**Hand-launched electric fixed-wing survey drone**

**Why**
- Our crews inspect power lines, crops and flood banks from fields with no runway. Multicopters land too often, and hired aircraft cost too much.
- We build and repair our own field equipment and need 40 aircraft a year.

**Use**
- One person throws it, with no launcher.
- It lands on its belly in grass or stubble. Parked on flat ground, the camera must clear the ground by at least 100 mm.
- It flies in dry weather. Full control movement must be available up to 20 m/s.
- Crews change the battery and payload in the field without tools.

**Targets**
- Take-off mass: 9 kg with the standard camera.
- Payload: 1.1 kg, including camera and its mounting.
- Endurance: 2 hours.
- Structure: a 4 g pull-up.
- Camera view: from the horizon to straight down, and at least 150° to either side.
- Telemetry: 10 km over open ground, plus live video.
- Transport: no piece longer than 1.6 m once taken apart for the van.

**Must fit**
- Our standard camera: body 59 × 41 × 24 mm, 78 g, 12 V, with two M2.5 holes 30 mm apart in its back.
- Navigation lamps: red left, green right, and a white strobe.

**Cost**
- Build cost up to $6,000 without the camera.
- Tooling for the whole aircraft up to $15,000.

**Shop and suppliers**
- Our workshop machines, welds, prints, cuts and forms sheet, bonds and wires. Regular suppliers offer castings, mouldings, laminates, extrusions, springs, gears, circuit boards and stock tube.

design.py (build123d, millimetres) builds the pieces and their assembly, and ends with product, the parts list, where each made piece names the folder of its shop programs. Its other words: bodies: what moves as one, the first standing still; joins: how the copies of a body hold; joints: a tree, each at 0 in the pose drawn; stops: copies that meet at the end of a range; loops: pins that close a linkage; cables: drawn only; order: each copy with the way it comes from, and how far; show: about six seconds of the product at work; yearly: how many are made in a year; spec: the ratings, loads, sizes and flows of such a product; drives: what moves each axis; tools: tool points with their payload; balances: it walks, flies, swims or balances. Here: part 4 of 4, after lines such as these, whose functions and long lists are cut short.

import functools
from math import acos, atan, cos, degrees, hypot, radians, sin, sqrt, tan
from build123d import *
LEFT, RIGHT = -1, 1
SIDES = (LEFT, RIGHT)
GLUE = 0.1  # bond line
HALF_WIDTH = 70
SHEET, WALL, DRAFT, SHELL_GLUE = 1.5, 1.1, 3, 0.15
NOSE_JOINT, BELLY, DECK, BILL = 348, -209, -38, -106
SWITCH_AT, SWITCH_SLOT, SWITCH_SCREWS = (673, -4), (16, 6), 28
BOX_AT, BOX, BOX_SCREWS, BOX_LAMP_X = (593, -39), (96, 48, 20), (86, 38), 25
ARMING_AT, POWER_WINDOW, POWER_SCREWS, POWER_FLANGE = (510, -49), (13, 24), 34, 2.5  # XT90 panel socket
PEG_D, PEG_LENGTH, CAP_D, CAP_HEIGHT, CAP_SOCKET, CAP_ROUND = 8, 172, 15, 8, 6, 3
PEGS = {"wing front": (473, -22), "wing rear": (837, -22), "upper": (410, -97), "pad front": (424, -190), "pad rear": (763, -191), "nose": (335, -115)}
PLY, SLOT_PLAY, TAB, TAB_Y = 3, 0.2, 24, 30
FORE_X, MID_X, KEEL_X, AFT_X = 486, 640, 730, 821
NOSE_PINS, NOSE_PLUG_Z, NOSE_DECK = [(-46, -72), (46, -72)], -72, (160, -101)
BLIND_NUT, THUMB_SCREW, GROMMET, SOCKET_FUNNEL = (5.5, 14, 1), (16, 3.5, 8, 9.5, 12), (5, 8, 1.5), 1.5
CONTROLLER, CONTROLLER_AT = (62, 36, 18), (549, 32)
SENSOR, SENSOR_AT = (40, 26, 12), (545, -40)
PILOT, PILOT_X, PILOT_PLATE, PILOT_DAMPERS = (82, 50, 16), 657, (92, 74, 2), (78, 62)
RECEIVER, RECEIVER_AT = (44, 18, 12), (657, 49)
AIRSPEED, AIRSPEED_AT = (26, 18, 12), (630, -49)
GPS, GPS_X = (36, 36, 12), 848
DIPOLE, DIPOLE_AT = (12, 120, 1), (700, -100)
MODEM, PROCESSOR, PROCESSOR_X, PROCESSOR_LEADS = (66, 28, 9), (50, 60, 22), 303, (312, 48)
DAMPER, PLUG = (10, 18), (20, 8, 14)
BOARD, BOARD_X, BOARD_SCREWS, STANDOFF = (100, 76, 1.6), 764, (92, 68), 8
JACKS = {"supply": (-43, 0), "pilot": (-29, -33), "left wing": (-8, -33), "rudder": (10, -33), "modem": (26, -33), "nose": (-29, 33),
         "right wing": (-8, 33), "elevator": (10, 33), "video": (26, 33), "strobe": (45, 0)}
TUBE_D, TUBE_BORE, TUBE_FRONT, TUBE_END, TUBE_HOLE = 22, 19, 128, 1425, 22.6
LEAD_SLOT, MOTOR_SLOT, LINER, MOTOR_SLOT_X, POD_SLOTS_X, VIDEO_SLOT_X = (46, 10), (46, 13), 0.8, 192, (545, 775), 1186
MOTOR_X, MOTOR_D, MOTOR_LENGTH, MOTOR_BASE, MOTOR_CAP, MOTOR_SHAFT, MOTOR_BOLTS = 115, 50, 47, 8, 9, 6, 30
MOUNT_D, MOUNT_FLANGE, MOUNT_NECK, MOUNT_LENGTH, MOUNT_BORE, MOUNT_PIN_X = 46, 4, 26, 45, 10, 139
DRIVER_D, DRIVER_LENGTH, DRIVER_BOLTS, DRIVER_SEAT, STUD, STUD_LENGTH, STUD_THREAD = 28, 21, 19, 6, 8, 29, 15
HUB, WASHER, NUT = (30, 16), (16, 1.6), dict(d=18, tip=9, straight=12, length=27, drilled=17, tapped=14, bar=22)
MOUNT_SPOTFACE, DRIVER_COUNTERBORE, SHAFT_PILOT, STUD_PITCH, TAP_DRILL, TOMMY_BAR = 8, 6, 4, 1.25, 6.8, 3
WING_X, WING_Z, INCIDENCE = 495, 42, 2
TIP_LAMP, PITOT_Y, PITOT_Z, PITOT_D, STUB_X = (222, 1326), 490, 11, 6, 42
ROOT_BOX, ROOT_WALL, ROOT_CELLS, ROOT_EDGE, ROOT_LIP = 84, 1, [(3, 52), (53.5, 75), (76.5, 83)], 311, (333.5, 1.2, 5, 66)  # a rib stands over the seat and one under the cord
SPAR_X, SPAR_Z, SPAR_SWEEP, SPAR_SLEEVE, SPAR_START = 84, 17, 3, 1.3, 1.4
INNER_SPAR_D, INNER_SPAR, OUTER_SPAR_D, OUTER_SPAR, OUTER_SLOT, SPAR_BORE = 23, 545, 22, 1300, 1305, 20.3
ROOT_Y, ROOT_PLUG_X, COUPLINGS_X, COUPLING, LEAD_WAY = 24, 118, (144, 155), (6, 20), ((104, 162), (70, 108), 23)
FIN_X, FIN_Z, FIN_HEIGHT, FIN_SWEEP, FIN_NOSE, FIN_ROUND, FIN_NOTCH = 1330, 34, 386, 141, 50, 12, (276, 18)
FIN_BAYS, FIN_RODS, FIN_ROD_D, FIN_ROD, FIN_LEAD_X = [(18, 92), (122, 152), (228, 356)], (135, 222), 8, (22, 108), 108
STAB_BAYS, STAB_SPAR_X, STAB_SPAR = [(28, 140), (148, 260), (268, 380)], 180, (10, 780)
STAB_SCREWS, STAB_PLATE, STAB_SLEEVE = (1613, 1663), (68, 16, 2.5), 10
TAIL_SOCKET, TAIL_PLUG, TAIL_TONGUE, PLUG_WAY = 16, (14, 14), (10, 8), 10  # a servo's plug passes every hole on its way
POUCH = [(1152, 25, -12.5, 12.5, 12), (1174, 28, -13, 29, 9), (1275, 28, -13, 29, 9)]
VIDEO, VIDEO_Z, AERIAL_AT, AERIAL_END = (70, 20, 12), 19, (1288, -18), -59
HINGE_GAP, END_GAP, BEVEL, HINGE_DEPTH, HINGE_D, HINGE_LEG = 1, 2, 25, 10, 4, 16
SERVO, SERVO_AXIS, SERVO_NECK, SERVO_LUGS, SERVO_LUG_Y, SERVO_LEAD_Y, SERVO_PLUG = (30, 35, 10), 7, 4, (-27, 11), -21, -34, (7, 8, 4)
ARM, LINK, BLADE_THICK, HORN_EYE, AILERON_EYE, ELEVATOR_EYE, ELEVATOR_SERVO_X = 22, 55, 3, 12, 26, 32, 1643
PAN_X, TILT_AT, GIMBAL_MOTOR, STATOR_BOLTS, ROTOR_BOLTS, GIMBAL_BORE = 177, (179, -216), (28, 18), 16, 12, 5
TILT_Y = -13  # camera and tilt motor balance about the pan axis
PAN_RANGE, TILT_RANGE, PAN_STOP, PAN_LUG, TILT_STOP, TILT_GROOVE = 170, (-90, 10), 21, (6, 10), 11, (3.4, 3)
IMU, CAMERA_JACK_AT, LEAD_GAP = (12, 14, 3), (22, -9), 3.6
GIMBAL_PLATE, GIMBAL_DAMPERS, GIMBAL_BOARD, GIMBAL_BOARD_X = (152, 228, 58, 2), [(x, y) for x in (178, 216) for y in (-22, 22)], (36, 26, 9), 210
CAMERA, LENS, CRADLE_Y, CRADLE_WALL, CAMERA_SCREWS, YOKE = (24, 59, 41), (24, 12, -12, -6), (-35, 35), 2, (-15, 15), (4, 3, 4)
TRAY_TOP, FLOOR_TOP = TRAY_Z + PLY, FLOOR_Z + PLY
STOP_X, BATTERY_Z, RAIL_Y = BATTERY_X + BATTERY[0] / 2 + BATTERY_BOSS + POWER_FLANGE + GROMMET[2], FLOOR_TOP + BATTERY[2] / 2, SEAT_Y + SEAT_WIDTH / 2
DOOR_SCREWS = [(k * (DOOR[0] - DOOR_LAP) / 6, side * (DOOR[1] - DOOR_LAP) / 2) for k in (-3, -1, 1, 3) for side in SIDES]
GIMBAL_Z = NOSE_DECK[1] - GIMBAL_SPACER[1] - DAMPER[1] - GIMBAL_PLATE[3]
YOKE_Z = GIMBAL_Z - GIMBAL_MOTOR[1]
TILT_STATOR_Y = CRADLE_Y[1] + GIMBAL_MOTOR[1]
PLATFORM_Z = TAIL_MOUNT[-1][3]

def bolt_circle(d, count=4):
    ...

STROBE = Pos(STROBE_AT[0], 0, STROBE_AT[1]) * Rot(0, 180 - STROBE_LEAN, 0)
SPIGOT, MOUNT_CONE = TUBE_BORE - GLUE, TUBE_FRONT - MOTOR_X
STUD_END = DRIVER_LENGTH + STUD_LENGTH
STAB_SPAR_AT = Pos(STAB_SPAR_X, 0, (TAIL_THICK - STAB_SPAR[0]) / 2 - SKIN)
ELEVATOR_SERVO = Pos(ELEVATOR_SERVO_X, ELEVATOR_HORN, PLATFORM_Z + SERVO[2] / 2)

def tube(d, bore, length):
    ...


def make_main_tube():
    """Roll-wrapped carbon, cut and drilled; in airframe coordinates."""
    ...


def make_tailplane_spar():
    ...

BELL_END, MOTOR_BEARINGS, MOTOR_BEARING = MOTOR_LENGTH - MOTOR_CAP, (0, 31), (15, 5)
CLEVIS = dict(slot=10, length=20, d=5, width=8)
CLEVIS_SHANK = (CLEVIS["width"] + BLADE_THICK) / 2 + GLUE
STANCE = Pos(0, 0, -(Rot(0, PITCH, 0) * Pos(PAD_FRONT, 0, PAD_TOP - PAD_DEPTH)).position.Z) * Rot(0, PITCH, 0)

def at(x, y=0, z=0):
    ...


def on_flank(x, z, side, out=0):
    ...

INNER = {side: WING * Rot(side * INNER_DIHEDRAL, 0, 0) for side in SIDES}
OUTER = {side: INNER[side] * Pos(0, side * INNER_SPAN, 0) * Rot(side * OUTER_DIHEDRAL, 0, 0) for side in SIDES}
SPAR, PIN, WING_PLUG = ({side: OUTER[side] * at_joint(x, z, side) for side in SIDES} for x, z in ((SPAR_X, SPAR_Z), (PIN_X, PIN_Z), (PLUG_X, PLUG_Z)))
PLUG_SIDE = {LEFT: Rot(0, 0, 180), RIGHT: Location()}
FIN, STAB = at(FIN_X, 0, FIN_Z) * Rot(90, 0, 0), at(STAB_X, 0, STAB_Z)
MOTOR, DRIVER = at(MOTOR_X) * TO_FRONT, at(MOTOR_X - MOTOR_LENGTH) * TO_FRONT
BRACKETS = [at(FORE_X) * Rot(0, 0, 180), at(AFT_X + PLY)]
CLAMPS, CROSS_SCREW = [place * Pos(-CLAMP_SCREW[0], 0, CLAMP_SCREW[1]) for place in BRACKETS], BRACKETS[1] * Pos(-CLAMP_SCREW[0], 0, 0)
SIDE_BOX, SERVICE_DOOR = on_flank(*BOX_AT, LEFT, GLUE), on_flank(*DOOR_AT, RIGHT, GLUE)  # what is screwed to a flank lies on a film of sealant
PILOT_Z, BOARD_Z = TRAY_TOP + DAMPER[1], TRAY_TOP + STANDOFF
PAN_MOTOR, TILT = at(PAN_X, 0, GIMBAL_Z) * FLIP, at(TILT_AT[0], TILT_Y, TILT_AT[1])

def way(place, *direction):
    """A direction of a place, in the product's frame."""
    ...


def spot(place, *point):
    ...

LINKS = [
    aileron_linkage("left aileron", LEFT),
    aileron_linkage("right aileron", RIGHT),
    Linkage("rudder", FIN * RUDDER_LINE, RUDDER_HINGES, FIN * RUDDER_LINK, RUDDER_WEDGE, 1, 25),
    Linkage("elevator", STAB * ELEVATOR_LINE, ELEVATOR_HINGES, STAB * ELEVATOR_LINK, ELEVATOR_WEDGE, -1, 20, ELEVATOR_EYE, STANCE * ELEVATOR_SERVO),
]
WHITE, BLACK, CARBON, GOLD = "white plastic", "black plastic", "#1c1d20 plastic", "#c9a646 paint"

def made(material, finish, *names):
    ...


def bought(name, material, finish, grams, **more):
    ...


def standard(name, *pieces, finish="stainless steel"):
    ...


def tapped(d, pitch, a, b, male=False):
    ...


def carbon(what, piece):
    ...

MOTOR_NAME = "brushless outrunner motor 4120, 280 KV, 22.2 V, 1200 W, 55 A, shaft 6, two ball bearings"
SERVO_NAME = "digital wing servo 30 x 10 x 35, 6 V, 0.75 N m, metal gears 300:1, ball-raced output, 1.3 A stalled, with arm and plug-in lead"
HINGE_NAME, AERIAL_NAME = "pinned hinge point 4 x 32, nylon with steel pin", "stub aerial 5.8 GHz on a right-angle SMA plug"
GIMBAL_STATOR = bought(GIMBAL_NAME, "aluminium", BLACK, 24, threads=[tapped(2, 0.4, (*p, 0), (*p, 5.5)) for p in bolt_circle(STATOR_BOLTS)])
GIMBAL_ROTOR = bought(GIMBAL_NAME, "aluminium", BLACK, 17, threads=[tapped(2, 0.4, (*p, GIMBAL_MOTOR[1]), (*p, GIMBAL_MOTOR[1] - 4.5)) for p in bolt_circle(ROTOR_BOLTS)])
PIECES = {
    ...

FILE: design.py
    **made("ASA", BLACK, "Servo cover", "Pilot plate"),
    **made("aluminium 6061-T6", "#1a1a1c anodised aluminium", "Peg cap", "Prop driver", "Prop nut", "Gimbal plate", "Gimbal spacer", "Tube ferrule"),
    **made("aluminium 6061-T6", "#c9a646 anodised aluminium", "Motor mount"),
    **made("aluminium 6061-T6", "#c4525a anodised aluminium", "Lead sleeve"),
    **made("aluminium 6061-T6", "aluminium", "Outer joiner", "Panel pin"),
    **made("alloy steel 42CrMo4", "zinc steel", "Centre joiner"),
    **made("FR4", "green plastic", "Power board"),
    "Main tube": carbon("tube 22 x 19, supplied cut, slotted and drilled", make_main_tube()),
    "Peg": carbon("tube 8 x 5 x 172", tube(PEG_D, 5, PEG_LENGTH)),
    "Fin rod": carbon("tube 8 x 5 x 130", tube(FIN_ROD_D, 5, sum(FIN_ROD))),
    "Inner spar": carbon("tube 23 x 20.3 x 545", tube(INNER_SPAR_D, SPAR_BORE, INNER_SPAR)),
    "Outer spar": carbon("tube 22 x 20.3 x 1300", tube(OUTER_SPAR_D, SPAR_BORE, OUTER_SPAR)),
    "Tailplane spar": carbon("square tube 10 x 10 x 780", make_tailplane_spar()),
    "Wing cord": bought("shock cord 8 with two loops, 260 long unstretched, 130 N as fitted", "rubber", "black rubber", 18),
    "Pad cord front": bought("shock cord 6 with two loops, 170 long unstretched", "rubber", "black rubber", 7),
    "Pad cord rear": bought("shock cord 6 with two loops, 120 long unstretched", "rubber", "black rubber", 5),
    "Upper band": bought("shock cord ring 4, 105 round unstretched", "rubber", "#5a4038 plastic", 1.5),
    "Lower band": bought("shock cord ring 4, 150 round unstretched", "rubber", "#5a4038 plastic", 2),
    "Slot liner": bought("rubber edge strip 0.8 x 2, cut to length", "rubber", "black rubber", 0.2),
    "Wide liner": bought("rubber edge strip 0.8 x 2, cut to length", "rubber", "black rubber", 0.2),
    "Sleeve liner": bought("rubber edge strip 0.8 x 3.5, cut to length", "rubber", "black rubber", 0.3),
    "Battery": bought("lithium-ion battery pack 6S 22.2 V 25 Ah 555 Wh, flat cells, 60 A continuous, cased, with protection board and thermistor", "lithium polymer", "#30343c plastic", 2450),
    "Battery screw": bought("knurled thumb screw M4 x 12, with collar, head 16 x 9.5", "stainless steel 303", "stainless steel", 8.7, threads=[tapped(4, 0.7, (0, 0, 0), (0, 0, -THUMB_SCREW[4]), True)]),
    "Blind nut": bought("blind nut M4 for plywood 3, flange 14", "steel", "zinc steel", 1.4, threads=[tapped(4, 0.7, (0, 0, PLY - 0.2), (0, 0, -BLIND_NUT[2]))]),
    "Socket grommet": bought("rubber grommet, bore 3, for a hole 5 in a panel 3", "rubber", "black rubber", 0.2),
    "Motor controller": bought("brushless motor controller 100 A, 22.2 V, with brake and three bullet sockets", "aluminium", "#a02020 paint", 85),
    "Current sensor": bought("current and voltage sensor module 120 A with 60 A fuse and a tap with its own 7.5 A fuse", "plastic", BLACK, 28),
    "Autopilot": bought("flight controller board in a case (autopilot), 5 V 2 W, with gyros, accelerometers and barometer", "plastic", BLACK, 38),
    "Receiver": bought("radio control receiver 2.4 GHz, 5 V 0.5 W", "plastic", BLACK, 13),
    "Airspeed sensor": bought("differential pressure sensor module, 5 V", "plastic", BLACK, 6),
    "Satellite receiver": bought("satellite receiver with compass, 5 V 0.3 W", "plastic", BLACK, 24),
    "Telemetry modem": bought("telemetry modem 900 MHz, 12 V 2 W", "aluminium", "aluminium", 24),
    "Modem aerial": bought("self-adhesive dipole aerial 900 MHz, 120 x 12, on a coaxial lead", "plastic", BLACK, 3),
    "Video transmitter": bought("video transmitter 5.8 GHz, 12 V 3 W", "aluminium", "black paint", 30, threads=[tapped(6.35, 0.706, (7, 0, 0), (0, 0, 0), True)]),
    "Aerial elbow": bought(AERIAL_NAME, "plastic", "#d8323c plastic", 7, threads=[tapped(6.35, 0.706, (0.5, 0, 0), (7.5, 0, 0))]),
    "Video aerial": bought(AERIAL_NAME, "plastic", BLACK, 5),
    "Stub aerial": bought("stub aerial 2.4 GHz, 5 x 19", "plastic", "#8a8a94 plastic", 1),
    "Pitot tube": bought("pitot tube 6 x 74", "aluminium", "aluminium", 5),
    "Payload processor": bought("video encoder and payload computer, 12 V 4 W", "aluminium", "aluminium", 90),
    "Gimbal controller": bought("two-axis gimbal controller with encoder inputs, 12 V", "plastic", BLACK, 12),
    "Inertial sensor": bought("inertial sensor module for a gimbal, 3.3 V", "plastic", BLACK, 1.5),
    "Camera": bought("colour camera 59 x 41 x 24 with sealed lens, 12 V 2 W", "plastic", "#202224 plastic", 78, threads=[tapped(2.5, 0.45, (CAMERA[0] / 2, y, 0), (CAMERA[0] / 2 - 6, y, 0)) for y in CAMERA_SCREWS]),
    "Lead bush": bought("nylon cable bush 5 x 7 with collar", "PA6", BLACK, 0.1),
    "Avionics switch": bought("panel slide switch 30 V 6 A, tapped ears 28 apart", "steel", "#404040 plastic", 6, threads=[tapped(2.5, 0.45, (side * SWITCH_SCREWS / 2, 0, 0), (side * SWITCH_SCREWS / 2, 0, -3)) for side in SIDES]),
    "Power socket": bought("panel socket XT90 with a funnel mouth, 90 A", "plastic", BLACK, 14),
    "Arming plug": bought("arming loop plug XT90, 90 A, spark-free", "plastic", "#d8323c plastic", 14),
    "Harness plug": bought("keyed plug, 8 pins, 5 A", "plastic", "green plastic", 3),
    "Harness socket": bought("keyed socket, 8 pins, 5 A", "plastic", "green plastic", 3),
    "Servo plug": bought("keyed servo plug, 3 pins, 3 A", "plastic", BLACK, 0.4),
    "Camera plug": bought("keyed camera plug, 3 pins, 3 A", "plastic", BLACK, 0.4),
    "Tail plug": bought("round keyed plug, 6 pins, 5 A", "plastic", BLACK, 3),
    "Tail socket": bought("round keyed socket, 6 pins, 5 A, body 18.9", "plastic", BLACK, 4),
    "Hose coupling": bought("push-on bulkhead coupling for hose 3", "plastic", WHITE, 0.6),
    "Coaxial plug": bought("snap-on coaxial bulkhead plug and socket SMB", "brass", "brass", 3),
    "Strobe": bought("white LED strobe lamp 10 mm with a grooved bezel, 12 V 1 W", "plastic", "#dfe6ff plastic", 2),
    "Red lamp": bought("red LED navigation lamp 10 mm, 6 V 0.3 W", "plastic", "#ff3030 plastic", 1.5),
    "Green lamp": bought("green LED navigation lamp 10 mm, 6 V 0.3 W", "plastic", "#70e090 plastic", 1.5),
    "Box lamp": {"bought": "LED 5", "finish": "#ff3030 plastic"},
    "Damper": bought("silicone vibration damper 10 x 18, M3 tapped at both ends", "silicone", "#a8b0a8 plastic", 2, threads=[tapped(3, 0.5, (0, 0, a), (0, 0, b)) for a, b in ((0, 5), (DAMPER[1], DAMPER[1] - 5))]),
    "Standoff": bought("hexagon standoff M3 x 8, female-female, 5.5 across flats, brass", "brass", "brass", 1.41, threads=[tapped(3, 0.5, (0, 0, z), (0, 0, STANDOFF / 2)) for z in (0, STANDOFF)]),
    "Motor stator": bought(MOTOR_NAME, "aluminium", GOLD, 175, threads=[tapped(4, 0.7, (*p, 0), (*p, MOTOR_BASE)) for p in bolt_circle(MOTOR_BOLTS)]),
    "Motor bearing": bought(MOTOR_NAME, "steel", "steel", 4),
    "Motor shaft": bought(MOTOR_NAME, "hardened steel", "steel", 13),
    "Motor bell": bought(MOTOR_NAME, "steel", "black paint", 92),
    "Motor cap": bought(MOTOR_NAME, "aluminium", GOLD, 34, threads=[tapped(3, 0.5, (*p, MOTOR_LENGTH), (*p, BELL_END)) for p in bolt_circle(DRIVER_BOLTS, 3)]),
    "Propeller": bought("electric propeller 19 x 10 inch, two blades, bore 8", "PA6-GF30", "#4a4f55 plastic", 78),
    "Pan stator": GIMBAL_STATOR, "Pan rotor": GIMBAL_ROTOR, "Tilt stator": GIMBAL_STATOR, "Tilt rotor": GIMBAL_ROTOR,
    "Servo case": bought(SERVO_NAME, "aluminium", "black paint", 26),
    "Servo arm": bought(SERVO_NAME, "aluminium", "black paint", 2.5),
    "Hinge fork": bought(HINGE_NAME, "PA6", WHITE, 0.3),
    "Hinge tongue": bought(HINGE_NAME, "PA6", WHITE, 0.2),
    "Horn bush": bought("brass bush 3 x 2.05 x 3", "brass", "brass", 0.1),
    "Clevis": bought("steel clevis M2.5 x 20, one cheek tapped M1.6", "stainless steel", "blackened steel", 2.8,
                     threads=[tapped(2.5, 0.45, (CLEVIS["length"], 0, 0), (CLEVIS["slot"], 0, 0)), tapped(1.6, 0.35, (0, BLADE_THICK / 2 + GLUE, 0), (0, CLEVIS["width"] / 2, 0))]),
    "Clevis pin": bought("shoulder screw 2 x 5.6, M1.6", "stainless steel", "blackened steel", 0.3, threads=[tapped(1.6, 0.35, (0, 0, -CLEVIS["width"]), (0, 0, -CLEVIS_SHANK), True)]),
    # Screws that go into tapped metal are set in threadlocker; the others have lock nuts or cut their own thread
    **standard("ISO7380 M3x12", "Bracket screw"), **standard("ISO7380 M3x10", "Flange screw"), **standard("ISO7380 M2.5x4", "Switch screw"),
    **standard("ISO7380 M3x6", "Tray screw", "Pilot screw", "Gimbal screw", "Door screw"), **standard("ISO7380 M3x5", "Board screw"), **standard("ISO7380 M2.5x6", "Camera screw"),
    **standard("ISO7380 M3x8", "Mount screw"), **standard("ISO7380 M3x16", "Socket screw", "Pan stop"), **standard("ISO7380 M3x35", "Cross screw"), **standard("ISO4762 M3x18", "Clamp screw"),
    **standard("ISO4762 M3x12", "Driver screw"), **standard("ISO4762 M3x40", "Deck screw"), **standard("ISO4762 M4x10", "Motor screw"), **standard("ISO4762 M4x45", "Tail screw"),
    **standard("ISO4762 M2x6", "Pan stator screw", "Tilt rotor screw"), **standard("ISO4762 M2x8", "Pan rotor screw", "Tilt stator screw"),
    **standard("ISO4762 M4x30", "Tailplane rear screw", finish="blackened steel"), **standard("ISO10642 M4x30", "Tailplane front screw", finish="blackened steel"),
    **standard("TAPPING 2.2x9.5", "Box screw", "Cover screw", finish="blackened steel"), **standard("TAPPING 2.2x6.5", "Servo screw", finish="blackened steel"), **standard("ISO4026 M4x8", "Lock screw"),
    **standard("ISO10511 M3", "Bracket nut", "Flange nut", "Clamp nut", "Pan stop nut"), **standard("ISO7089 M3", "Socket washer"), **standard("ISO7089 M8", "Prop washer"),
    **standard("INSERT M4x6", "Lock insert", "Tail insert", finish="brass"), **standard("INSERT M3x4", "Door insert", finish="brass"), **standard("BEARING 683", "Tilt bearing outer", "Tilt bearing inner"),
    **standard("ISO2338 6x20", "Nose pin"), **standard("ISO2338 3x8", "Tilt pin", "Tilt stop"),
    **standard("ROD M2.5x30", "Pushrod"), **standard("ROD M2.5x80", "Elevator pushrod"), **standard("ISO4032 M2.5", "Jam nut"),
}
PIECES["Prop driver"]["threads"] = [tapped(STUD, STUD_PITCH, (0, 0, STUD_END), (0, 0, STUD_END - STUD_THREAD), True)]
PIECES["Motor mount"]["threads"] = [tapped(3, 0.5, (0, side * SPIGOT / 2, MOUNT_PIN_X - MOTOR_X), (0, side * MOUNT_BORE / 2, MOUNT_PIN_X - MOTOR_X)) for side in SIDES]
PIECES["Prop nut"]["threads"] = [tapped(STUD, STUD_PITCH, (0, 0, 0), (0, 0, NUT["tapped"]))]


# ---------------------------------------------------------------- bodies, joins and joints

def run(name, first, last=None):
    """Copies first to last of a piece, or the first so many."""
    return [f"{name}-{k}" for k in (range(first, last + 1) if last else range(1, first + 1))]


def one(*names):
    return [f"{name}-1" for name in names]


def joined(how, first, *others):
    return [[first, other, how] for other in others]


HINGE_RUNS = [(1 + sum(len(link.hinges) for link in LINKS[:k]), sum(len(link.hinges) for link in LINKS[:k + 1])) for k in range(len(LINKS))]
SURFACES, CARRIERS = one("Aileron left", "Aileron right", "Rudder", "Elevator"), one("Outer core left", "Outer core right", "Fin core", "Tailplane core")
HORNS, RODS, WELLS = [*run("Aileron horn", 2), *one("Control horn", "Elevator horn")], [*run("Pushrod", 3), "Elevator pushrod-1"], ["Servo well left-1", *run("Servo well", 2)]
SURFACE_SKINS = [["Aileron skin-1"], ["Aileron skin-2"], [], ["Elevator skin-1"]]
POD_STRIPS, NOSE_STRIPS = one("Keel strip front", "Keel strip rear", "Crown strip front", "Crown strip rear"), one("Nose strip upper", "Nose strip lower")
WORD = {LEFT: "left", RIGHT: "right"}

BODIES = {
    "airframe": ["Pod left-1"],
    "propeller": [*one("Motor shaft", "Motor bell", "Motor cap", "Prop driver", "Propeller", "Prop washer", "Prop nut"), *run("Driver screw", 3)],
    "yoke": [*one("Pan rotor", "Gimbal yoke", "Tilt stator", "Tilt bearing outer", "Tilt stop"), *run("Pan rotor screw", 4), *run("Tilt stator screw", 4)],
    "camera": [*one("Tilt rotor", "Camera cradle", "Camera", "Camera plug", "Inertial sensor", "Tilt pin", "Tilt bearing inner"), *run("Tilt rotor screw", 4), *run("Camera screw", 2)],
}
JOINTS = [
    {"name": "propeller", "type": "hinge", "on": "airframe", "moves": "propeller", "at": spot(MOTOR), "axis": way(MOTOR, 0, 0, 1)},
    {"name": "camera pan", "type": "hinge", "on": "airframe", "moves": "yoke", "at": spot(PAN_MOTOR), "axis": way(STANCE, 0, 0, 1), "range": [-PAN_RANGE, PAN_RANGE]},
    {"name": "camera tilt", "type": "hinge", "on": "yoke", "moves": "camera", "at": spot(TILT), "axis": way(STANCE, 0, 1, 0), "range": list(TILT_RANGE)},
]
STOPS = [
    *[{"joint": "camera pan", "at": side * PAN_RANGE, "between": one("Gimbal yoke", "Pan stop")} for side in SIDES],
    *[{"joint": "camera tilt", "at": end, "between": one("Camera cradle", "Tilt stop")} for end in TILT_RANGE],
]
DRIVES = [
    {"joint": "propeller", "by": one("Motor stator", "Motor bell"), "rated": 1.3, "peak": 1.7, "speed": 37200},
    {"joint": "camera pan", "by": one("Pan stator", "Pan rotor"), "rated": 0.05, "peak": 0.08, "speed": 120},
    {"joint": "camera tilt", "by": one("Tilt stator", "Tilt rotor"), "rated": 0.05, "peak": 0.08, "speed": 120},
]
JOINS = [
    *joined("glue", "Avionics tray-1", *one("Fore frame", "Battery frame", "Mid frame", "Keel frame", "Aft frame")),
    *joined("glue", "Battery floor-1", *one("Front frame", "Fore frame", "Battery frame", "Blind nut"), *run("Battery guide", 2)), ["Battery-1", "Battery handle-1", "glue"],
    *joined("glue", "Keel strip front-1", *one("Front frame", "Fore frame", "Battery frame", "Mid frame")), *joined("glue", "Keel strip rear-1", *one("Mid frame", "Keel frame")),
    *joined("glue", "Crown strip front-1", *one("Front frame", "Fore frame")), ["Crown strip rear-1", "Aft frame-1", "glue"],
    *[[f"Pod {WORD[side]}-1", strip, "glue"] for side in SIDES for strip in POD_STRIPS],
    *[[rail, held, "glue"] for rail, side in zip(run("Saddle rail", 2), SIDES) for held in one("Fore frame", "Aft frame", f"Pod {WORD[side]}")],
    *[join for k, side in enumerate(SIDES, 1) for join in joined("glue", f"Pod {WORD[side]}-1", *one("Front frame", "Fore frame", "Battery frame", "Mid frame", "Keel frame", "Aft frame"), f"Wing seat-{k}", *run("Peg", 5))],
    *joined("glue", "Pod right-1", *one("Pod left", "Door frame")), *joined("glue", "Pad key-1", *one("Pod left", "Pod right")),
    *[[f"Tube bracket-{k}", held, how] for k in (1, 2) for held, how in ((f"Peg-{k}", "glue"), ("Main tube-1", "clamp"))],
    *[[f"Peg-{k // 2 + 1}", cap, "glue"] for k, cap in enumerate(run("Peg cap", 2 * len(PEGS)))],
    *joined("glue", "Main tube-1", *one("Lead sleeve", "Tube ferrule", "Boom pouch", "Sleeve liner", "Wide liner", "Tail socket"), *run("Slot liner", 2)),
    ["Front frame-1", "Harness socket-3", "glue"], ["Side box-1", "Box lamp-1", "glue"],
    *joined("glue", "Nose bulkhead-1", *one("Nose left", "Nose right", "Nose deck"), *NOSE_STRIPS, "Harness plug-3", *run("Nose pin", 2)),
    *[[doubler, held, "glue"] for doubler, pin in zip(run("Pin doubler", 2), run("Nose pin", 2)) for held in ("Nose bulkhead-1", pin)],
    *[[f"Nose {WORD[side]}-1", held, "glue"] for side in SIDES for held in ("Nose deck-1", "Peg-6", *NOSE_STRIPS)], ["Nose left-1", "Nose right-1", "glue"],
    *[[knee, held, "glue"] for knee in run("Nose knee", 2) for held in ("Nose deck-1", "Nose bulkhead-1", "Peg-6")],
    ["Gimbal plate-1", "Lead bush-1", "glue"], *joined("glue", "Gimbal yoke-1", *one("Tilt bearing outer", "Tilt stop")), ["Tilt pin-1", "Camera cradle-1", "glue"],
    ["Tilt pin-1", "Tilt bearing inner-1", "press"],  # the pin's m6 tolerance gives the interference
    *joined("glue", "Pitot fairing-1", *one("Inner core right", "Pitot tube", "Stub aerial")),
    *joined("glue", "Root box right-1", *one("Root box left", "Hose coupling", "Coaxial plug")),
    *joined("glue", "Tail mount-1", "Fin core-1", *run("Fin rod", 2)),
    *joined("glue", "Fin core-1", "Fin skin-1", *run("Fin rod", 2)),
    *joined("glue", "Tailplane core-1", *one("Tailplane skin", "Tailplane spar", "Tailplane box", "Tailplane plate")), ["Tailplane box-1", "Tailplane spar-1", "glue"],
    # These units sit on adhesive tape and peel off for repair
    *joined("glue", "Avionics tray-1", *one("Motor controller", "Current sensor", "Receiver", "Airspeed sensor", "Satellite receiver")),
    ["Pilot plate-1", "Autopilot-1", "glue"], ["Side box-1", "Telemetry modem-1", "glue"], ["Boom pouch-1", "Video transmitter-1", "glue"],
    ["Nose deck-1", "Payload processor-1", "glue"], ["Gimbal plate-1", "Gimbal controller-1", "glue"], ["Camera cradle-1", "Inertial sensor-1", "glue"], ["Pod left-1", "Modem aerial-1", "glue"],
    # Knurled inserts are melted in with heat
    *joined("press", "Tail mount-1", *run("Tail insert", 3)), ["Tailplane box-1", "Tail insert-4", "press"], *joined("press", "Door frame-1", *run("Door insert", len(DOOR_SCREWS))),
    *[[f"Root rib {WORD[side]}-1", f"Lock insert-{k}", "press"] for k, side in enumerate(SIDES, 1)],
    # Plugs are held by their sprung contacts and come out by hand
    ["Power socket-1", "Arming plug-1", "press"], ["Tail socket-1", "Tail plug-1", "press"], ["Camera-1", "Camera plug-1", "press"],
    *[[f"Servo case-{k}", plug, "press"] for k, plug in enumerate(run("Servo plug", len(LINKS)), 1)],
    # Cords and rings are stretched by about four fifths and hooked over the pegs
    *[[f"Wing cord-{k}", held, "tie"] for k, side in enumerate(SIDES, 1) for held in (*run("Peg", 2), f"Root box {WORD[side]}-1")],
    *[[band_, peg, "tie"] for name, k in (("Upper band", 3), ("Lower band", 4)) for band_ in run(name, 2) for peg in (f"Peg-{k}", "Peg-6")],
    *joined("tie", "Pad cord front-1", "Peg-4", "Belly pad-1"), *joined("tie", "Pad cord rear-1", "Peg-5", "Belly pad-1"),
]
LOOPS = []
for k, side in enumerate(SIDES, 1):
    inner, outer, box, end_rib, root_rib = (f"{name} {WORD[side]}-1" for name in ("Inner core", "Outer core", "Root box", "End rib", "Root rib"))
    JOINS += [
        *joined("glue", inner, f"Inner skin-{k}", f"Inner spar-{k}", end_rib, box),
        *joined("glue", f"Inner spar-{k}", "Centre joiner-1", f"Outer joiner-{k}", box, end_rib),
        *joined("glue", end_rib, f"Panel pin-{k}", f"Harness socket-{k}"),
        *joined("glue", outer, f"Outer skin-{k}", f"Outer spar-{k}", root_rib, "Red lamp-1" if side == LEFT else "Green lamp-1"),
        *joined("glue", root_rib, f"Harness plug-{k}", f"Outer spar-{k}"), [box, f"Harness socket-{k + 3}", "glue"],
    ]
for k, link in enumerate(LINKS):
    name, axis, ends = link.name, way(link.link, 0, 1, 0), (2 * k + 1, 2 * k + 2)
    BODIES[name] = [SURFACES[k], *SURFACE_SKINS[k], HORNS[k], f"Horn bush-{k + 1}", *run("Hinge tongue", *HINGE_RUNS[k])]
    BODIES[f"{name} arm"] = [f"Servo arm-{k + 1}"]
    BODIES[f"{name} rod"] = [RODS[k], *run("Jam nut", *ends), *run("Clevis", *ends), *run("Clevis pin", *ends)]
    JOINTS += [
        {"name": name, "type": "hinge", "on": "airframe", "moves": name, "at": spot(link.link), "axis": axis, "range": [-link.travel, link.travel]},
        {"name": f"{name} servo", "type": "hinge", "on": "airframe", "moves": f"{name} arm", "at": spot(link.seat), "axis": axis},
        {"name": f"{name} clevis", "type": "hinge", "on": f"{name} arm", "moves": f"{name} rod", "at": spot(link.clevises[0]), "axis": axis},
    ]
    LOOPS.append({"between": [f"{name} rod", name], "at": spot(link.clevises[1]), "axis": axis})
    DRIVES.append({"joint": name, "by": [f"Servo case-{k + 1}", f"Servo arm-{k + 1}"], "rated": round(0.5 * link.lever, 2), "peak": round(0.75 * link.lever, 2), "speed": round(400 / link.lever)})
    JOINS += [
        *joined("glue", SURFACES[k], *SURFACE_SKINS[k], HORNS[k], *run("Hinge tongue", *HINGE_RUNS[k])),
        *joined("glue", CARRIERS[k], *WELLS[k:k + 1], *run("Hinge fork", *HINGE_RUNS[k])),
        [HORNS[k], f"Horn bush-{k + 1}", "glue"],
    ]


# ---------------------------------------------------------------- cables

def lead(d, finish, *legs):
    """A sheathed cable, or a wire of that size for each of several finishes, along a polygon with rounded corners.
    Each leg is a place and points in it, and may begin with the name of a body."""
    points = []
    for leg in legs:
        body, place, *rest = leg if isinstance(leg[0], str) else ("airframe", *leg)
        points += [(body, Vector(spot(place, *p))) for p in rest]
    heading = [(b - a).normalized() for (_, a), (_, b) in zip(points, points[1:])]
    through, spread = [(*points[0], heading[0])], d / 2 / sin(radians(180 / len(finish))) if isinstance(finish, tuple) else 0
    for (body, p), a, b in zip(points[1:], heading, heading[1:]):
        reach = max((3.3 * d + spread) * tan(radians(a.get_angle(b)) / 2), d + spread)
        through += [(body, p - a * reach, a), (body, p + b * reach, b)]
    through.append((*points[-1], heading[-1]))
    return cores(d, finish, through, spread) if spread else [cable(d, finish, through)]


def cable(d, finish, through):
    return {"d": d, "finish": finish, "through": [[body, [round(v, 2) for v in p], [round(v, 4) for v in t]] for body, p, t in through]}


def cores(d, finishes, through, spread):
    """Single wires that lie together on a circle of that radius."""
    aside = [Plane((0, 0, 0), z_dir=through[0][2]).x_dir * spread]
    for (*_, a), (*_, b) in zip(through, through[1:]):
        aside.append(aside[-1] - (a + b) * aside[-1].dot(b) / (1 + a.dot(b)))
    return [cable(d, finish, [(body, p + n.rotate(Axis((0, 0, 0), t), 360 * k / len(finishes)), t) for (body, p, t), n in zip(through, aside)]) for k, finish in enumerate(finishes)]


def jack(name, rise):
    """From a plug of the power board straight up to a height."""
    x, y = BOARD_X + JACKS[name][0], JACKS[name][1]
    return (x, y, BOARD_Z + BOARD[2]), (x, y, rise)


def into_boom(name, y):
    """From the power board through the slot, and under the cross screw."""
    x = POD_SLOTS_X[1]
    return (*jack(name, -62), (x - 43, JACKS[name][1] / 2, -45), (x - 25, y / 2, -24), (x + 12, y / 2, IN_BOOM), (x + 70, y, IN_BOOM))


def up_to_wing(side, x, below):
    """From the pod through the hatch to a plug that hangs below the wing."""
    return INNER[side], (x, side * ROOT_Y, -50), (x, side * ROOT_Y, -below)


def in_wing(side, x, above, *rest):
    """From a socket in the root box through its ribs."""
    return INNER[side], (x, side * ROOT_Y, above), (x, side * ROOT_Y, 28), (x, side * 50, 18), (x, side * (ROOT_BOX + 4), 16), *rest


def wires(count):
    """A supply pair, and signal wires up to that count."""
    return (RED, DARK, *[GREY] * (count - 2))


RED, DARK, GREY, UNDER_SPAR, IN_BOOM = "red rubber", "black rubber", "grey rubber", 4, -4.5
PHASES = (DARK, DARK, DARK)
SOCKET_BACK, PROCESSOR_Z = STOP_X - GROMMET[2] + 17, NOSE_DECK[1] - PROCESSOR[2] / 2
SENSOR_FRONT, SENSOR_REAR, SENSOR_Z = SENSOR_AT[0] - SENSOR[0] / 2, SENSOR_AT[0] + SENSOR[0] / 2, TRAY_TOP + 7
CONTROLLER_FRONT, CONTROLLER_REAR, CONTROLLER_Z = CONTROLLER_AT[0] - CONTROLLER[0] / 2, CONTROLLER_AT[0] + CONTROLLER[0] / 2, TRAY_TOP + 9
PILOT_TOP, ARMING_Y, SWITCH_Y = PILOT_Z + PILOT_PLATE[2] + PILOT[2], HALF_WIDTH - 17, WALL + 8 - HALF_WIDTH
GIMBAL_LEADS, SERVO_LEAD_X = GIMBAL_Z + GIMBAL_PLATE[3] + 6, SERVO_AXIS - SERVO[0] - SERVO_PLUG[0]
TAIL_SOCKET_X, TAIL_PLUG_X, CRADLE_LEADS, CAMERA_BACK = TUBE_END - TAIL_SOCKET, TUBE_END + TAIL_PLUG[1], sum((CAMERA[1] / 2, CRADLE_Y[1])) / 2, CAMERA[0] / 2


def from_pilot(count, x, y, *rest):
    return lead(0.9, wires(count), (STANCE, (PILOT_X + x, y, PILOT_TOP), (PILOT_X + x, y, PILOT_TOP + 12), *rest))


def through_pan(u, v, finish, y, *rest):
    """From the gimbal's controller down the hollow pan shaft, u and v off its axis, and under the yoke to y."""
    return lead(0.6, finish, (STANCE, (GIMBAL_BOARD_X - GIMBAL_BOARD[0] / 2, v, GIMBAL_LEADS - u), (PAN_X + u, v, GIMBAL_LEADS - u)),
                ("yoke", STANCE, (PAN_X + u, v, YOKE_Z - 10 + v), (PAN_X + u, TILT_Y + y, YOKE_Z - 10 + v)), *rest)


def to_camera(way, finish, *rest):
    """Through both hollow shafts, and aft through the cradle's gap."""
    u, y = way * 0.8, TILT_STATOR_Y + YOKE[2] + 5
    return through_pan(u, -0.8, finish, y, ("yoke", TILT, (u, y, 0)), ("camera", TILT, (u, CRADLE_LEADS - u, 0), (CAMERA_BACK + 12 + u, CRADLE_LEADS - u, 0), *rest))


# Battery, 22.2 V, 25 Ah: by its socket through the current sensor's 60 A fuse and the arming plug (90 A) to the motor controller (100 A), on 10 AWG leads.
#   The controller feeds the motor by three 10 AWG leads inside the tube, and brakes it. Pulling the arming plug stops the motor only.
#   At full throttle on a charged pack the propeller takes 1.6 N m at 6200 rpm: 49 A of the motor's 55, for 60 N of thrust.
# 22.2 V, 3 A, from the current sensor's fused tap through the avionics switch to the power board and its own 5 A fuse. The board gives:
#   5 V, 3 A: autopilot, and through it the receiver, satellite receiver, airspeed sensor and the controller's throttle input;
#   6 V, 5 A: the four servos, whose pulses pass through the board, and the navigation lamps;
#   12 V, 3 A: modem, strobe, video transmitter, and by the nose's plug the processor, gimbal controller, both gimbal motors, their encoders and the camera.
#   The modem's and the video transmitter's plugs are of another series than the servos', so that no servo's lead fits a 12 V outlet.
# The clear lead is the pitot's hose; the sensor takes static pressure from the vented pod.
# The wing's leads are laid in before its skins are bonded. The tail's leads lie folded in its mount, so that it slides off the boom before it is unplugged.
# Lamp, video and payload leads have several cores in one sheath, and the leads to the wing have slack enough to lift it by a hand's width
LEADS = [
    *[lead(5, finish, (STANCE, (SOCKET_BACK, 0, BATTERY_Z + z), (x, 0, BATTERY_Z + z), (592, y, -118), (592, y, SENSOR_Z), (SENSOR_REAR, y, SENSOR_Z)))
      for finish, x, y, z in ((RED, 602, -33, 6), (DARK, 604, -45, -6))],
    lead(5, RED, (STANCE, (SENSOR_FRONT, -33, SENSOR_Z), (506, -33, SENSOR_Z), (ARMING_AT[0], -33, ARMING_AT[1] - 6), (ARMING_AT[0], ARMING_Y, ARMING_AT[1] - 6))),
    lead(5, RED, (STANCE, (ARMING_AT[0], ARMING_Y, ARMING_AT[1] + 6), (ARMING_AT[0], 30, ARMING_AT[1] + 6), (498, -8, ARMING_AT[1] + 6), (498, -8, CONTROLLER_Z + 5), (498, 26, CONTROLLER_Z + 5), (CONTROLLER_FRONT, 26, CONTROLLER_Z + 5))),
    lead(5, DARK, (STANCE, (SENSOR_FRONT, -45, SENSOR_Z), (496, -45, SENSOR_Z), (496, 40, SENSOR_Z), (CONTROLLER_FRONT, 40, SENSOR_Z))),
    lead(5, PHASES, (STANCE, (CONTROLLER_REAR, 26, CONTROLLER_Z), (603, 26, CONTROLLER_Z), (603, 0, -40), (POD_SLOTS_X[0] - 18, 0, 0), (MOTOR_SLOT_X + 16, 0, 0), (MOTOR_X + 4, 0, -58), (MOTOR_X - 4, 0, -MOTOR_D / 2 + 0.5))),
    lead(3, RED, (STANCE, (SENSOR_AT[0], -45, TRAY_TOP + SENSOR[2]), (SENSOR_AT[0], -45, -25), (SWITCH_AT[0] - 6, -40, SWITCH_AT[1]), (SWITCH_AT[0] - 6, SWITCH_Y, SWITCH_AT[1]))),
    lead(3, RED, (STANCE, *jack("supply", -45), (SWITCH_AT[0] + 6, -35, SWITCH_AT[1]), (SWITCH_AT[0] + 6, SWITCH_Y, SWITCH_AT[1]))),
    lead(3, DARK, (STANCE, (SENSOR_AT[0] + 10, -36, TRAY_TOP + SENSOR[2]), (SENSOR_AT[0] + 10, -36, -40), *[(x, y - 5, z) for x, y, z in jack("supply", -40)[::-1]])),
    from_pilot(10, 30, -15, *jack("pilot", PILOT_TOP + 12)[::-1]),
    from_pilot(3, -32, 15, (CONTROLLER_AT[0] + 15, 42, PILOT_TOP + 12), (CONTROLLER_AT[0] + 15, 42, TRAY_TOP + CONTROLLER[2])),
    from_pilot(4, -34, -5, (SENSOR_AT[0] - 8, -34, PILOT_TOP + 12), (SENSOR_AT[0] - 8, -34, TRAY_TOP + SENSOR[2])),
    from_pilot(3, 0, 18, (*RECEIVER_AT, PILOT_TOP + 12), (*RECEIVER_AT, TRAY_TOP + RECEIVER[2])),
    from_pilot(4, -20, -18, (*AIRSPEED_AT, PILOT_TOP + 12), (*AIRSPEED_AT, TRAY_TOP + AIRSPEED[2])),
    from_pilot(6, 34, 10, (760, 10, PILOT_TOP + 12), (GPS_X, 0, -66), (GPS_X, 0, TRAY_TOP + GPS[2])),
    lead(1.2, wires(4), (STANCE, *jack("modem", -50), (660, -45, BOX_AT[1])), (SIDE_BOX, (BOX_SCREWS[0] / 2 - 2, 0, -22), (BOX_SCREWS[0] / 2 - 2, 0, 14), (MODEM[0] / 2 - 6, 0, 14))),
    lead(1.2, DARK, (SIDE_BOX, (MODEM[0] / 2 - 6, -3, 14), (BOX_SCREWS[0] / 2 - 2, -3, 14), (BOX_SCREWS[0] / 2 - 2, -3, -8)),
         (on_flank(*DIPOLE_AT, LEFT, -WALL), (0, 40, -6), (0, 0, -6), (0, 0, -DIPOLE[2]))),
    lead(1.2, RED, (SIDE_BOX, (12, MODEM[1] / 2 - 4, 14), (12, 15, 12), (BOX_LAMP_X - 1.5, BOX[1] / 2 - 5, BOX[2] / 2))),
    lead(2, GREY, (STANCE, *jack("strobe", -68), (AFT_X + 12, 30, -68), (AFT_X + 14, 32, -125)), (STANCE * STROBE, (0, 0, -30), (0, 0, -10))),
    lead(3, GREY, (STANCE, *into_boom("video", 0), (VIDEO_SLOT_X - 23, 0, IN_BOOM), (VIDEO_SLOT_X + 3, 0, VIDEO_Z), (POUCH[-1][0] - VIDEO[0], 0, VIDEO_Z))),
    *[lead(1.4, wires(3), (STANCE, *into_boom(name, y), (TAIL_SOCKET_X - 30, y, IN_BOOM), (TAIL_SOCKET_X, y, -2))) for name, y in (("rudder", -4.5), ("elevator", 4.5))],
    lead(1.4, wires(3), (STANCE, (TAIL_PLUG_X, -3, 0), (1515, -9, -4), (1515, -9, 10), (1454, -9, 10), (FIN_X + FIN_LEAD_X, 0, 14)), (FIN, (FIN_LEAD_X, 34, 0), (120, 55, -6), (148, 80, -6)),
         (LINKS[2].seat, (-53, SERVO_LEAD_Y, 0), (SERVO_LEAD_X, SERVO_LEAD_Y, 0))),
    lead(1.4, wires(3), (STANCE, (TAIL_PLUG_X, 3, 0), (1524, -3, -7), (1524, 10, -6), (1448, 10, -6), (1448, 10, 7), (1530, 12, 14), (1558, 14, 14), (1577, 14, ELEVATOR_SERVO.position.Z)),
         (LINKS[3].seat, (-45, 0.5 - SERVO_LEAD_Y, 0), (SERVO_LEAD_X, 0.5 - SERVO_LEAD_Y, 0))),
    lead(3.5, GREY, (STANCE, *jack("nose", -44), (560, 8, -44), (FORE_X + 20, 8, NOSE_PLUG_Z), (400, 0, NOSE_PLUG_Z), (NOSE_JOINT + PLUG[2], 0, NOSE_PLUG_Z))),
    lead(3.5, GREY, (STANCE, (NOSE_JOINT - PLUG[2], 0, NOSE_PLUG_Z), (PROCESSOR_LEADS[0], 0, NOSE_PLUG_Z), (*PROCESSOR_LEADS, NOSE_PLUG_Z), (*PROCESSOR_LEADS, PROCESSOR_Z), (PROCESSOR_LEADS[0], PROCESSOR[1] / 2, PROCESSOR_Z))),
    lead(3.5, GREY, (STANCE, (PROCESSOR_LEADS[0], -PROCESSOR[1] / 2, PROCESSOR_Z), *[(PROCESSOR_LEADS[0], -PROCESSOR_LEADS[1], z) for z in (PROCESSOR_Z, -85)], (GIMBAL_BOARD_X, 0, -85), (GIMBAL_BOARD_X, 0, GIMBAL_LEADS + 3))),
    # Each gimbal motor has its three phases and its encoder's three wires; the inertial sensor rides behind the camera
    *[lead(0.6, finish, (STANCE, *[(GIMBAL_BOARD_X - 8, side * y, z) for y, z in ((GIMBAL_BOARD[1] / 2, GIMBAL_LEADS), (34, GIMBAL_LEADS), (34, GIMBAL_Z - 4))], (PAN_X + 11, side * 8.7, GIMBAL_Z - 4)))
      for side, finish in ((RIGHT, PHASES), (LEFT, wires(3)))],
    *[through_pan(way * 0.8, 0.8, finish, TILT_STATOR_Y - 3, ("yoke", TILT, (2 * way, TILT_STATOR_Y - 3, GIMBAL_MOTOR[0] / 2 - 0.1))) for way, finish in ((-1, PHASES), (1, wires(3)))],
    to_camera(1, wires(3), (CAMERA_BACK + 13, *CAMERA_JACK_AT), (CAMERA_BACK + SERVO_PLUG[0], *CAMERA_JACK_AT)),
    to_camera(-1, wires(4), (CAMERA_BACK + 11, 0, 0), (CAMERA_BACK + CRADLE_WALL + IMU[2], 0, 0)),
    lead(3, "clear", (STANCE, (AIRSPEED_AT[0] - 8, AIRSPEED_AT[1], TRAY_TOP + AIRSPEED[2]), (AIRSPEED_AT[0] - 8, AIRSPEED_AT[1], -30), (WING_X + COUPLINGS_X[0], ROOT_Y, -30)), up_to_wing(RIGHT, COUPLINGS_X[0], COUPLING[1] / 2)),
    lead(3, "clear", in_wing(RIGHT, COUPLINGS_X[0], COUPLING[1] / 2, (SPAR_X + 24, 120, 3.6), (SPAR_X - 9, 160, 3.6), (SPAR_X - 9, 420, UNDER_SPAR), (56, PITOT_Y, PITOT_Z), (-1, PITOT_Y, PITOT_Z))),
    lead(1.5, DARK, (STANCE, (RECEIVER_AT[0] - 14, RECEIVER_AT[1], TRAY_TOP + RECEIVER[2]), (RECEIVER_AT[0] - 14, RECEIVER_AT[1], -30)), up_to_wing(RIGHT, COUPLINGS_X[1], COUPLING[1] / 2)),
    lead(1.5, DARK, in_wing(RIGHT, COUPLINGS_X[1], COUPLING[1] / 2, (SPAR_X + 24, 130, 3.2), (SPAR_X - 5, 170, 3.2), (SPAR_X - 5, 430, 3.2), (STUB_X + 12, PITOT_Y - 20, 8), (STUB_X, PITOT_Y, 16), (STUB_X, PITOT_Y, 35))),
]

for side, link in zip(SIDES, LINKS):
    plug, under = WING_PLUG[side] * PLUG_SIDE[side], UNDER_SPAR - SPAR_Z
    LEADS += [
        lead(1.4, wires(4), (STANCE, *jack(f"{WORD[side]} wing", -38), (WING_X + ROOT_PLUG_X, side * ROOT_Y, -38)), up_to_wing(side, ROOT_PLUG_X, PLUG[2])),
        lead(1.4, wires(4), in_wing(side, ROOT_PLUG_X, PLUG[2], (SPAR_X + 26, side * 120, 8), (SPAR_X + 9, side * 180, UNDER_SPAR), (SPAR_X + 9, side * 450, UNDER_SPAR)), (plug, (0, -55, 0), (0, -PLUG[2], 0))),
        lead(1.4, wires(3), (plug, (0, PLUG[2], 0), (0, 60, 0)), (SPAR[side], (9, side * 120, under), (9, side * 620, under)),
             (link.seat, (-57, side * SERVO_LEAD_Y, HINGE_DEPTH - UNDER_SPAR), (-44, side * SERVO_LEAD_Y, 0), (SERVO_LEAD_X, side * SERVO_LEAD_Y, 0))),
        lead(2, DARK, (plug, (-5, PLUG[2], 0), (-5, 55, 0)), (SPAR[side], (14, side * 90, under), (-8, side * 150, under), (-8, side * (OUTER_SPAR - 60), under)),
             (OUTER[side], (TIP_LAMP[0], side * TIP_LAMP[1], 6), (TIP_LAMP[0], side * TIP_LAMP[1], 22))),
    ]


# ---------------------------------------------------------------- order of assembly

UP, DOWN, FRONT, REAR, PORT, STARBOARD = (0, 0, 1), (0, 0, -1), (-1, 0, 0), (1, 0, 0), (0, -1, 0), (0, 1, 0)


def put(copies, direction=None, travel=30, place=STANCE):
    step = {"put": [copies] if isinstance(copies, str) else copies}
    return {**step, "from": way(place, *direction), "travel": travel} if direction else step


def group(name, *steps):
    return {"group": name, "steps": list(steps)}


def fit_surface(k):
    """Skin, horn and hinges of one control surface, and the well for its servo."""
    link = LINKS[k]
    hinges = [put([fork, tongue], FRONT, 25, link.link) for fork, tongue in zip(run("Hinge fork", *HINGE_RUNS[k]), run("Hinge tongue", *HINGE_RUNS[k]))]
    return [
        group(link.name, put(SURFACES[k]), *[put(skin, UP, 20, link.horn) for skin in SURFACE_SKINS[k]], put(HORNS[k], UP, 20, link.horn), put(f"Horn bush-{k + 1}", STARBOARD, 10, link.link), *hinges), put(f"@{link.name}", REAR, 130, link.link),
        *[put(well, UP, 30, link.link) for well in WELLS[k:k + 1]],
    ]


def fit_servo(k):
    link, ends = LINKS[k], (2 * k + 1, 2 * k + 2)
    lid = [put(f"Servo cover-{k + 1}", UP, 30, link.link), put(run("Cover screw", 4 * k + 1, 4 * k + 4), UP, 20, link.link)] if k < len(WELLS) else []
    return [
        put([f"Servo case-{k + 1}", f"Servo arm-{k + 1}"], UP, 30, link.link), put(f"Servo plug-{k + 1}", FRONT, 6, link.link), put(run("Servo screw", *ends), UP, 30, link.link), *lid,
        group(f"{link.name} rod", put(RODS[k]), *[put(f"{name}-{n}", end, 20, link.rod) for name in ("Jam nut", "Clevis") for n, end in zip(ends, (FRONT, REAR))]),
        put(f"@{link.name} rod", UP, 20, link.link), put(run("Clevis pin", *ends), (0, link.hand, 0), 15, link.link),
    ]


def inner_panel(k, side):
    word, out = WORD[side], (0, side, 0)
    pitot = [put(one("Hose coupling", "Coaxial plug"), DOWN, 20, INNER[side]), put("Pitot fairing-1", FRONT, 100, INNER[side]), put("Pitot tube-1", FRONT, 20, INNER[side]), put("Stub aerial-1", UP, 20, INNER[side])] if side == RIGHT else []
    return group(f"inner {word}", put(f"Inner core {word}-1"), put(f"Inner spar-{k}", DOWN, 40, INNER[side]), put(f"Root box {word}-1", (0, -side, 0), 100, INNER[side]),
                 put(f"End rib {word}-1", out, 50, INNER[side]), put(f"Outer joiner-{k}", out, 160, INNER[side]), put(f"Harness socket-{k}", out, 30, SPAR[side]), put(f"Panel pin-{k}", out, 50, SPAR[side]),
                 put(f"Harness socket-{k + 3}", DOWN, 20, INNER[side]), put(f"Inner skin-{k}", DOWN, 20, INNER[side]), *pitot)


def outer_panel(k, side):
    word, inward = WORD[side], (0, -side, 0)
    return group(f"outer {word}", put(f"Outer core {word}-1"), put(f"Outer spar-{k}", DOWN, 40, OUTER[side]), put(f"Root rib {word}-1", inward, 50, OUTER[side]),
                 put(f"Lock insert-{k}", DOWN, 20, OUTER[side]), put(f"Harness plug-{k}", inward, 30, SPAR[side]), put("Red lamp-1" if side == LEFT else "Green lamp-1", UP, 20, OUTER[side]),
                 put(f"Outer skin-{k}", DOWN, 20, OUTER[side]), *fit_surface(k - 1), *fit_servo(k - 1))


ORDER = [
    group("battery frame", put("Battery frame-1"), put(run("Socket grommet", 2), FRONT, 10), put("Power socket-2", FRONT), put(run("Socket screw", 2), FRONT), put(run("Socket washer", 2), REAR), put(run("Flange nut", 3, 4), REAR)),
    put("Avionics tray-1"), put("@battery frame", DOWN), put(one("Mid frame", "Keel frame"), DOWN), put("Fore frame-1", FRONT), put(run("Saddle rail", 2), REAR), put("Aft frame-1", REAR, 70),
    put("Battery floor-1", FRONT, 240), put("Battery guide-1", PORT, 40), put("Battery guide-2", STARBOARD, 40), put("Front frame-1", FRONT, 50), put("Blind nut-1", DOWN, 10), put("Harness socket-3", REAR),
    *[step for k, place in enumerate(BRACKETS) for step in (put(f"Tube bracket-{k + 1}", REAR, 30, place), put(run("Bracket screw", 4 * k + 1, 4 * k + 4), FRONT, 40, place), put(run("Bracket nut", 4 * k + 1, 4 * k + 4), REAR, 30, place))],
    put([*run("Damper", 4), *run("Standoff", 4)], UP), put(run("Tray screw", 8), DOWN, 15), put(one("Pilot plate", "Power board"), UP), put([*run("Pilot screw", 4), *run("Board screw", 4)], UP, 15),
    put(one("Autopilot", "Motor controller", "Current sensor", "Receiver", "Airspeed sensor", "Satellite receiver"), UP, 25),
    *[put(strip, DOWN if strip.startswith("Keel") else UP) for strip in POD_STRIPS],
    group("tube", put("Main tube-1"), put(["Wide liner-1", "Slot liner-1"], DOWN, 10), put("Slot liner-2", UP, 10), put("Tail socket-1", REAR)), put("@tube", REAR, 760),
    put("Cross screw-1", STARBOARD, 35), put("Clamp nut-3", PORT, 10),
    *[step for k, place in enumerate(CLAMPS, 1) for step in (put(f"Clamp screw-{k}", STARBOARD, 20, place), put(f"Clamp nut-{k}", PORT, 10, place))],
    group("side box", put("Side box-1"), put("Box lamp-1", DOWN, 14), put("Telemetry modem-1", STARBOARD)),
    group("left shell", put("Pod left-1"), put("@side box", PORT), put(run("Box screw", 4), STARBOARD), put("Avionics switch-1", STARBOARD), put(run("Switch screw", 2), PORT), put(one("Strobe", "Modem aerial"), STARBOARD)),
    group("door frame", put("Door frame-1"), put(run("Door insert", len(DOOR_SCREWS)), STARBOARD)),
    group("right shell", put("Pod right-1"), put("@door frame", PORT), put("Power socket-1", STARBOARD), put(run("Flange screw", 2), STARBOARD), put(run("Flange nut", 2), PORT)),
    put("@left shell", PORT, 100), put("@right shell", STARBOARD, 100), put(run("Peg", 5), PORT, 200), put("Pad key-1", DOWN),
    put(run("Wing seat", 2), UP), put("Lead sleeve-1", FRONT, 120), put("Tube ferrule-1", FRONT), put("Sleeve liner-1", DOWN, 10), put("Boom pouch-1", REAR, 300),
    put("Video transmitter-1", REAR, 80), put(one("Aerial elbow", "Video aerial"), REAR),
    group("motor", put([*one("Motor stator", "Motor shaft", "Motor bell", "Motor cap"), *run("Motor bearing", 2)]), put("Motor mount-1", REAR), put(run("Motor screw", 4), REAR, 60),
          put("Prop driver-1", FRONT), put(run("Driver screw", 3), FRONT, 60)),
    put("@motor", FRONT, 50), put("Mount screw-1", PORT), put("Mount screw-2", STARBOARD),
    group("fin", put("Fin core-1"), put(run("Fin rod", 2), DOWN, 130), put("Fin skin-1", STARBOARD), *fit_surface(2), *fit_servo(2)),
    group("tailplane spar", put("Tailplane box-1"), put("Tail insert-4", UP), put("Tailplane spar-1", STARBOARD, 430)),
    group("tailplane", put("Tailplane core-1"), put("@tailplane spar", UP), put("Tailplane skin-1", UP), put("Tailplane plate-1", DOWN), *fit_surface(3)),
    group("tail", put("Tail mount-1"), put("Tail insert-1", UP), put(run("Tail insert", 2, 3), DOWN), put("@tailplane", DOWN, 60), put(one("Tailplane front screw", "Tailplane rear screw"), DOWN, 40),
          *fit_servo(3), put("@fin", UP, 60)),
    put("Tail plug-1", REAR, 10), put("@tail", REAR, 120), put("Tail screw-1", DOWN, 60),
    put("Service door-1", STARBOARD), put(run("Door screw", len(DOOR_SCREWS)), STARBOARD),
    group("battery", put("Battery-1"), put("Battery handle-1", FRONT)), put("@battery", FRONT, 260), put("Battery screw-1", UP, 14),
    group("cradle", put("Camera cradle-1"), put(one("Tilt rotor", "Tilt stator"), STARBOARD), put(run("Tilt rotor screw", 4), PORT, 80), put("Inertial sensor-1", REAR)),
    group("gimbal", put("Gimbal plate-1"), put(one("Pan stator", "Pan rotor"), DOWN), put(run("Pan stator screw", 4), UP), put([*run("Damper", 5, 8), *one("Gimbal controller", "Lead bush")], UP), put(run("Gimbal screw", 4), DOWN),
          put("Pan stop-1", UP), put("Pan stop nut-1", DOWN), put("Gimbal yoke-1", DOWN), put(run("Pan rotor screw", 4), DOWN), put("@cradle", DOWN, 60), put(run("Tilt stator screw", 4), STARBOARD),
          put(one("Tilt bearing outer", "Tilt bearing inner"), PORT), put(one("Tilt pin", "Tilt stop"), PORT), put("Camera-1", FRONT, 40), put([*run("Camera screw", 2), "Camera plug-1"], REAR)),
    group("deck", put("Nose deck-1"), put(run("Nose knee", 2), DOWN)),
    group("nose", put("Nose bulkhead-1"), put("@deck", FRONT), put("Payload processor-1", DOWN), put("Harness plug-3", FRONT), put(run("Nose pin", 2), REAR), put(run("Pin doubler", 2), FRONT), put(run("Gimbal spacer", 4), DOWN), put("@gimbal", DOWN), put(run("Deck screw", 4), UP, 45),
          put(NOSE_STRIPS[0], UP), put(NOSE_STRIPS[1], DOWN), put("Nose left-1", PORT, 100), put("Nose right-1", STARBOARD, 100), put("Peg-6", PORT, 200)),
    put("@nose", FRONT, 40),
    inner_panel(1, LEFT), inner_panel(2, RIGHT), outer_panel(1, LEFT), outer_panel(2, RIGHT),
    group("wing", put("@inner left"), put("Centre joiner-1", STARBOARD, 160, INNER[LEFT]), put("@inner right", STARBOARD, 160, INNER[RIGHT]),
          *[step for k, side in enumerate(SIDES, 1) for step in (put(f"@outer {WORD[side]}", (0, side, 0), 160, SPAR[side]), put(f"Lock screw-{k}", DOWN, 20, OUTER[side]), put(f"Harness plug-{k + 3}", DOWN, 20, INNER[side]))]),
    put(run("Peg cap", 2 * len(PEGS))[::2], PORT), put(run("Peg cap", 2 * len(PEGS))[1::2], STARBOARD), put("@wing", UP, 100), put("Belly pad-1", DOWN),
    *[{"put": copies, "in_place": "tied"} for copies in (run("Wing cord", 2), run("Lower band", 2), run("Upper band", 2), one("Pad cord front", "Pad cord rear"))],
    put("Propeller-1", FRONT, 40), put("Prop washer-1", FRONT), put("Prop nut-1", FRONT), put("Arming plug-1", STARBOARD),
]

product = {
    "name": "Hand-launched fixed-wing survey drone",
    "yearly": 40,
    "balances": True,
    "pieces": PIECES,
    "bodies": BODIES,
    "joins": JOINS,
    "joints": JOINTS,
    "stops": STOPS,
    "loops": LOOPS,
    "drives": DRIVES,
    "tools": [{"on": "Nose deck-1", "at": spot(at(NOSE_JOINT - 60, 0, NOSE_DECK[1])), "payload_kg": 1.1}],
    "cables": [wire for bundle in LEADS for wire in bundle],
    "order": ORDER,
    "show": [
        {"move": {"left aileron": 20, "right aileron": -20, "rudder": 25, "elevator": 20}, "seconds": 0.8},
        {"move": {"left aileron": -20, "right aileron": 20, "rudder": -25, "elevator": -20}, "seconds": 1},
        {"move": {"propeller": 720, "left aileron": 0, "right aileron": 0, "rudder": 0, "elevator": -10, "camera tilt": -45}, "seconds": 1, "steady": True},
        {"move": {"propeller": 2160, "left aileron": 12, "right aileron": -12, "rudder": 10, "camera pan": 120, "camera tilt": -80}, "seconds": 1.2, "steady": True},
        {"move": {"propeller": 3960, "left aileron": -12, "right aileron": 12, "rudder": -10, "elevator": 5, "camera pan": -90, "camera tilt": -30}, "seconds": 1.5, "steady": True},
        {"move": {"propeller": 5040, "left aileron": 0, "right aileron": 0, "rudder": 0, "elevator": 0, "camera pan": 0, "camera tilt": 0}, "seconds": 1, "steady": True},
    ],
    "spec": {"grams": 9000, "volts": 22.2, "watts": 190, "run_hours": 2, "loads": [
        # A pull-up at 4 g: the net lift of each outer panel, the tail's load and the nose's payload
        *[{"on": f"Outer spar-{k}", "newtons": 85, "way": way(OUTER[side], *UP), "at": spot(SPAR[side], 0, side * 560, 0)} for k, side in enumerate(SIDES, 1)],
        {"on": "Tail mount-1", "newtons": 47, "way": way(STANCE, *DOWN), "at": spot(STANCE, sum(STAB_SCREWS) / 2, 0, PLATFORM_Z)},
        {"on": "Nose deck-1", "newtons": 43, "way": way(STANCE, *DOWN), "at": spot(STANCE, PROCESSOR_X - 22, 0, NOSE_DECK[1] + PLY)},
        {"on": "Motor mount-1", "newtons": 65, "way": way(STANCE, *FRONT)},
        # The share of that lift on the foam of a wing's tip, and a knock on the end of the tailplane's spar
        {"on": "Outer core right-1", "newtons": 35, "way": way(OUTER[RIGHT], *UP), "at": spot(SPAR[RIGHT], 0, 1090, 14)},
        {"on": "Tailplane spar-1", "newtons": 10, "way": way(STANCE, *UP), "at": spot(STAB * STAB_SPAR_AT, 0, STAB_SPAR[1] / 2 - 10, 0)},
    ]},
}
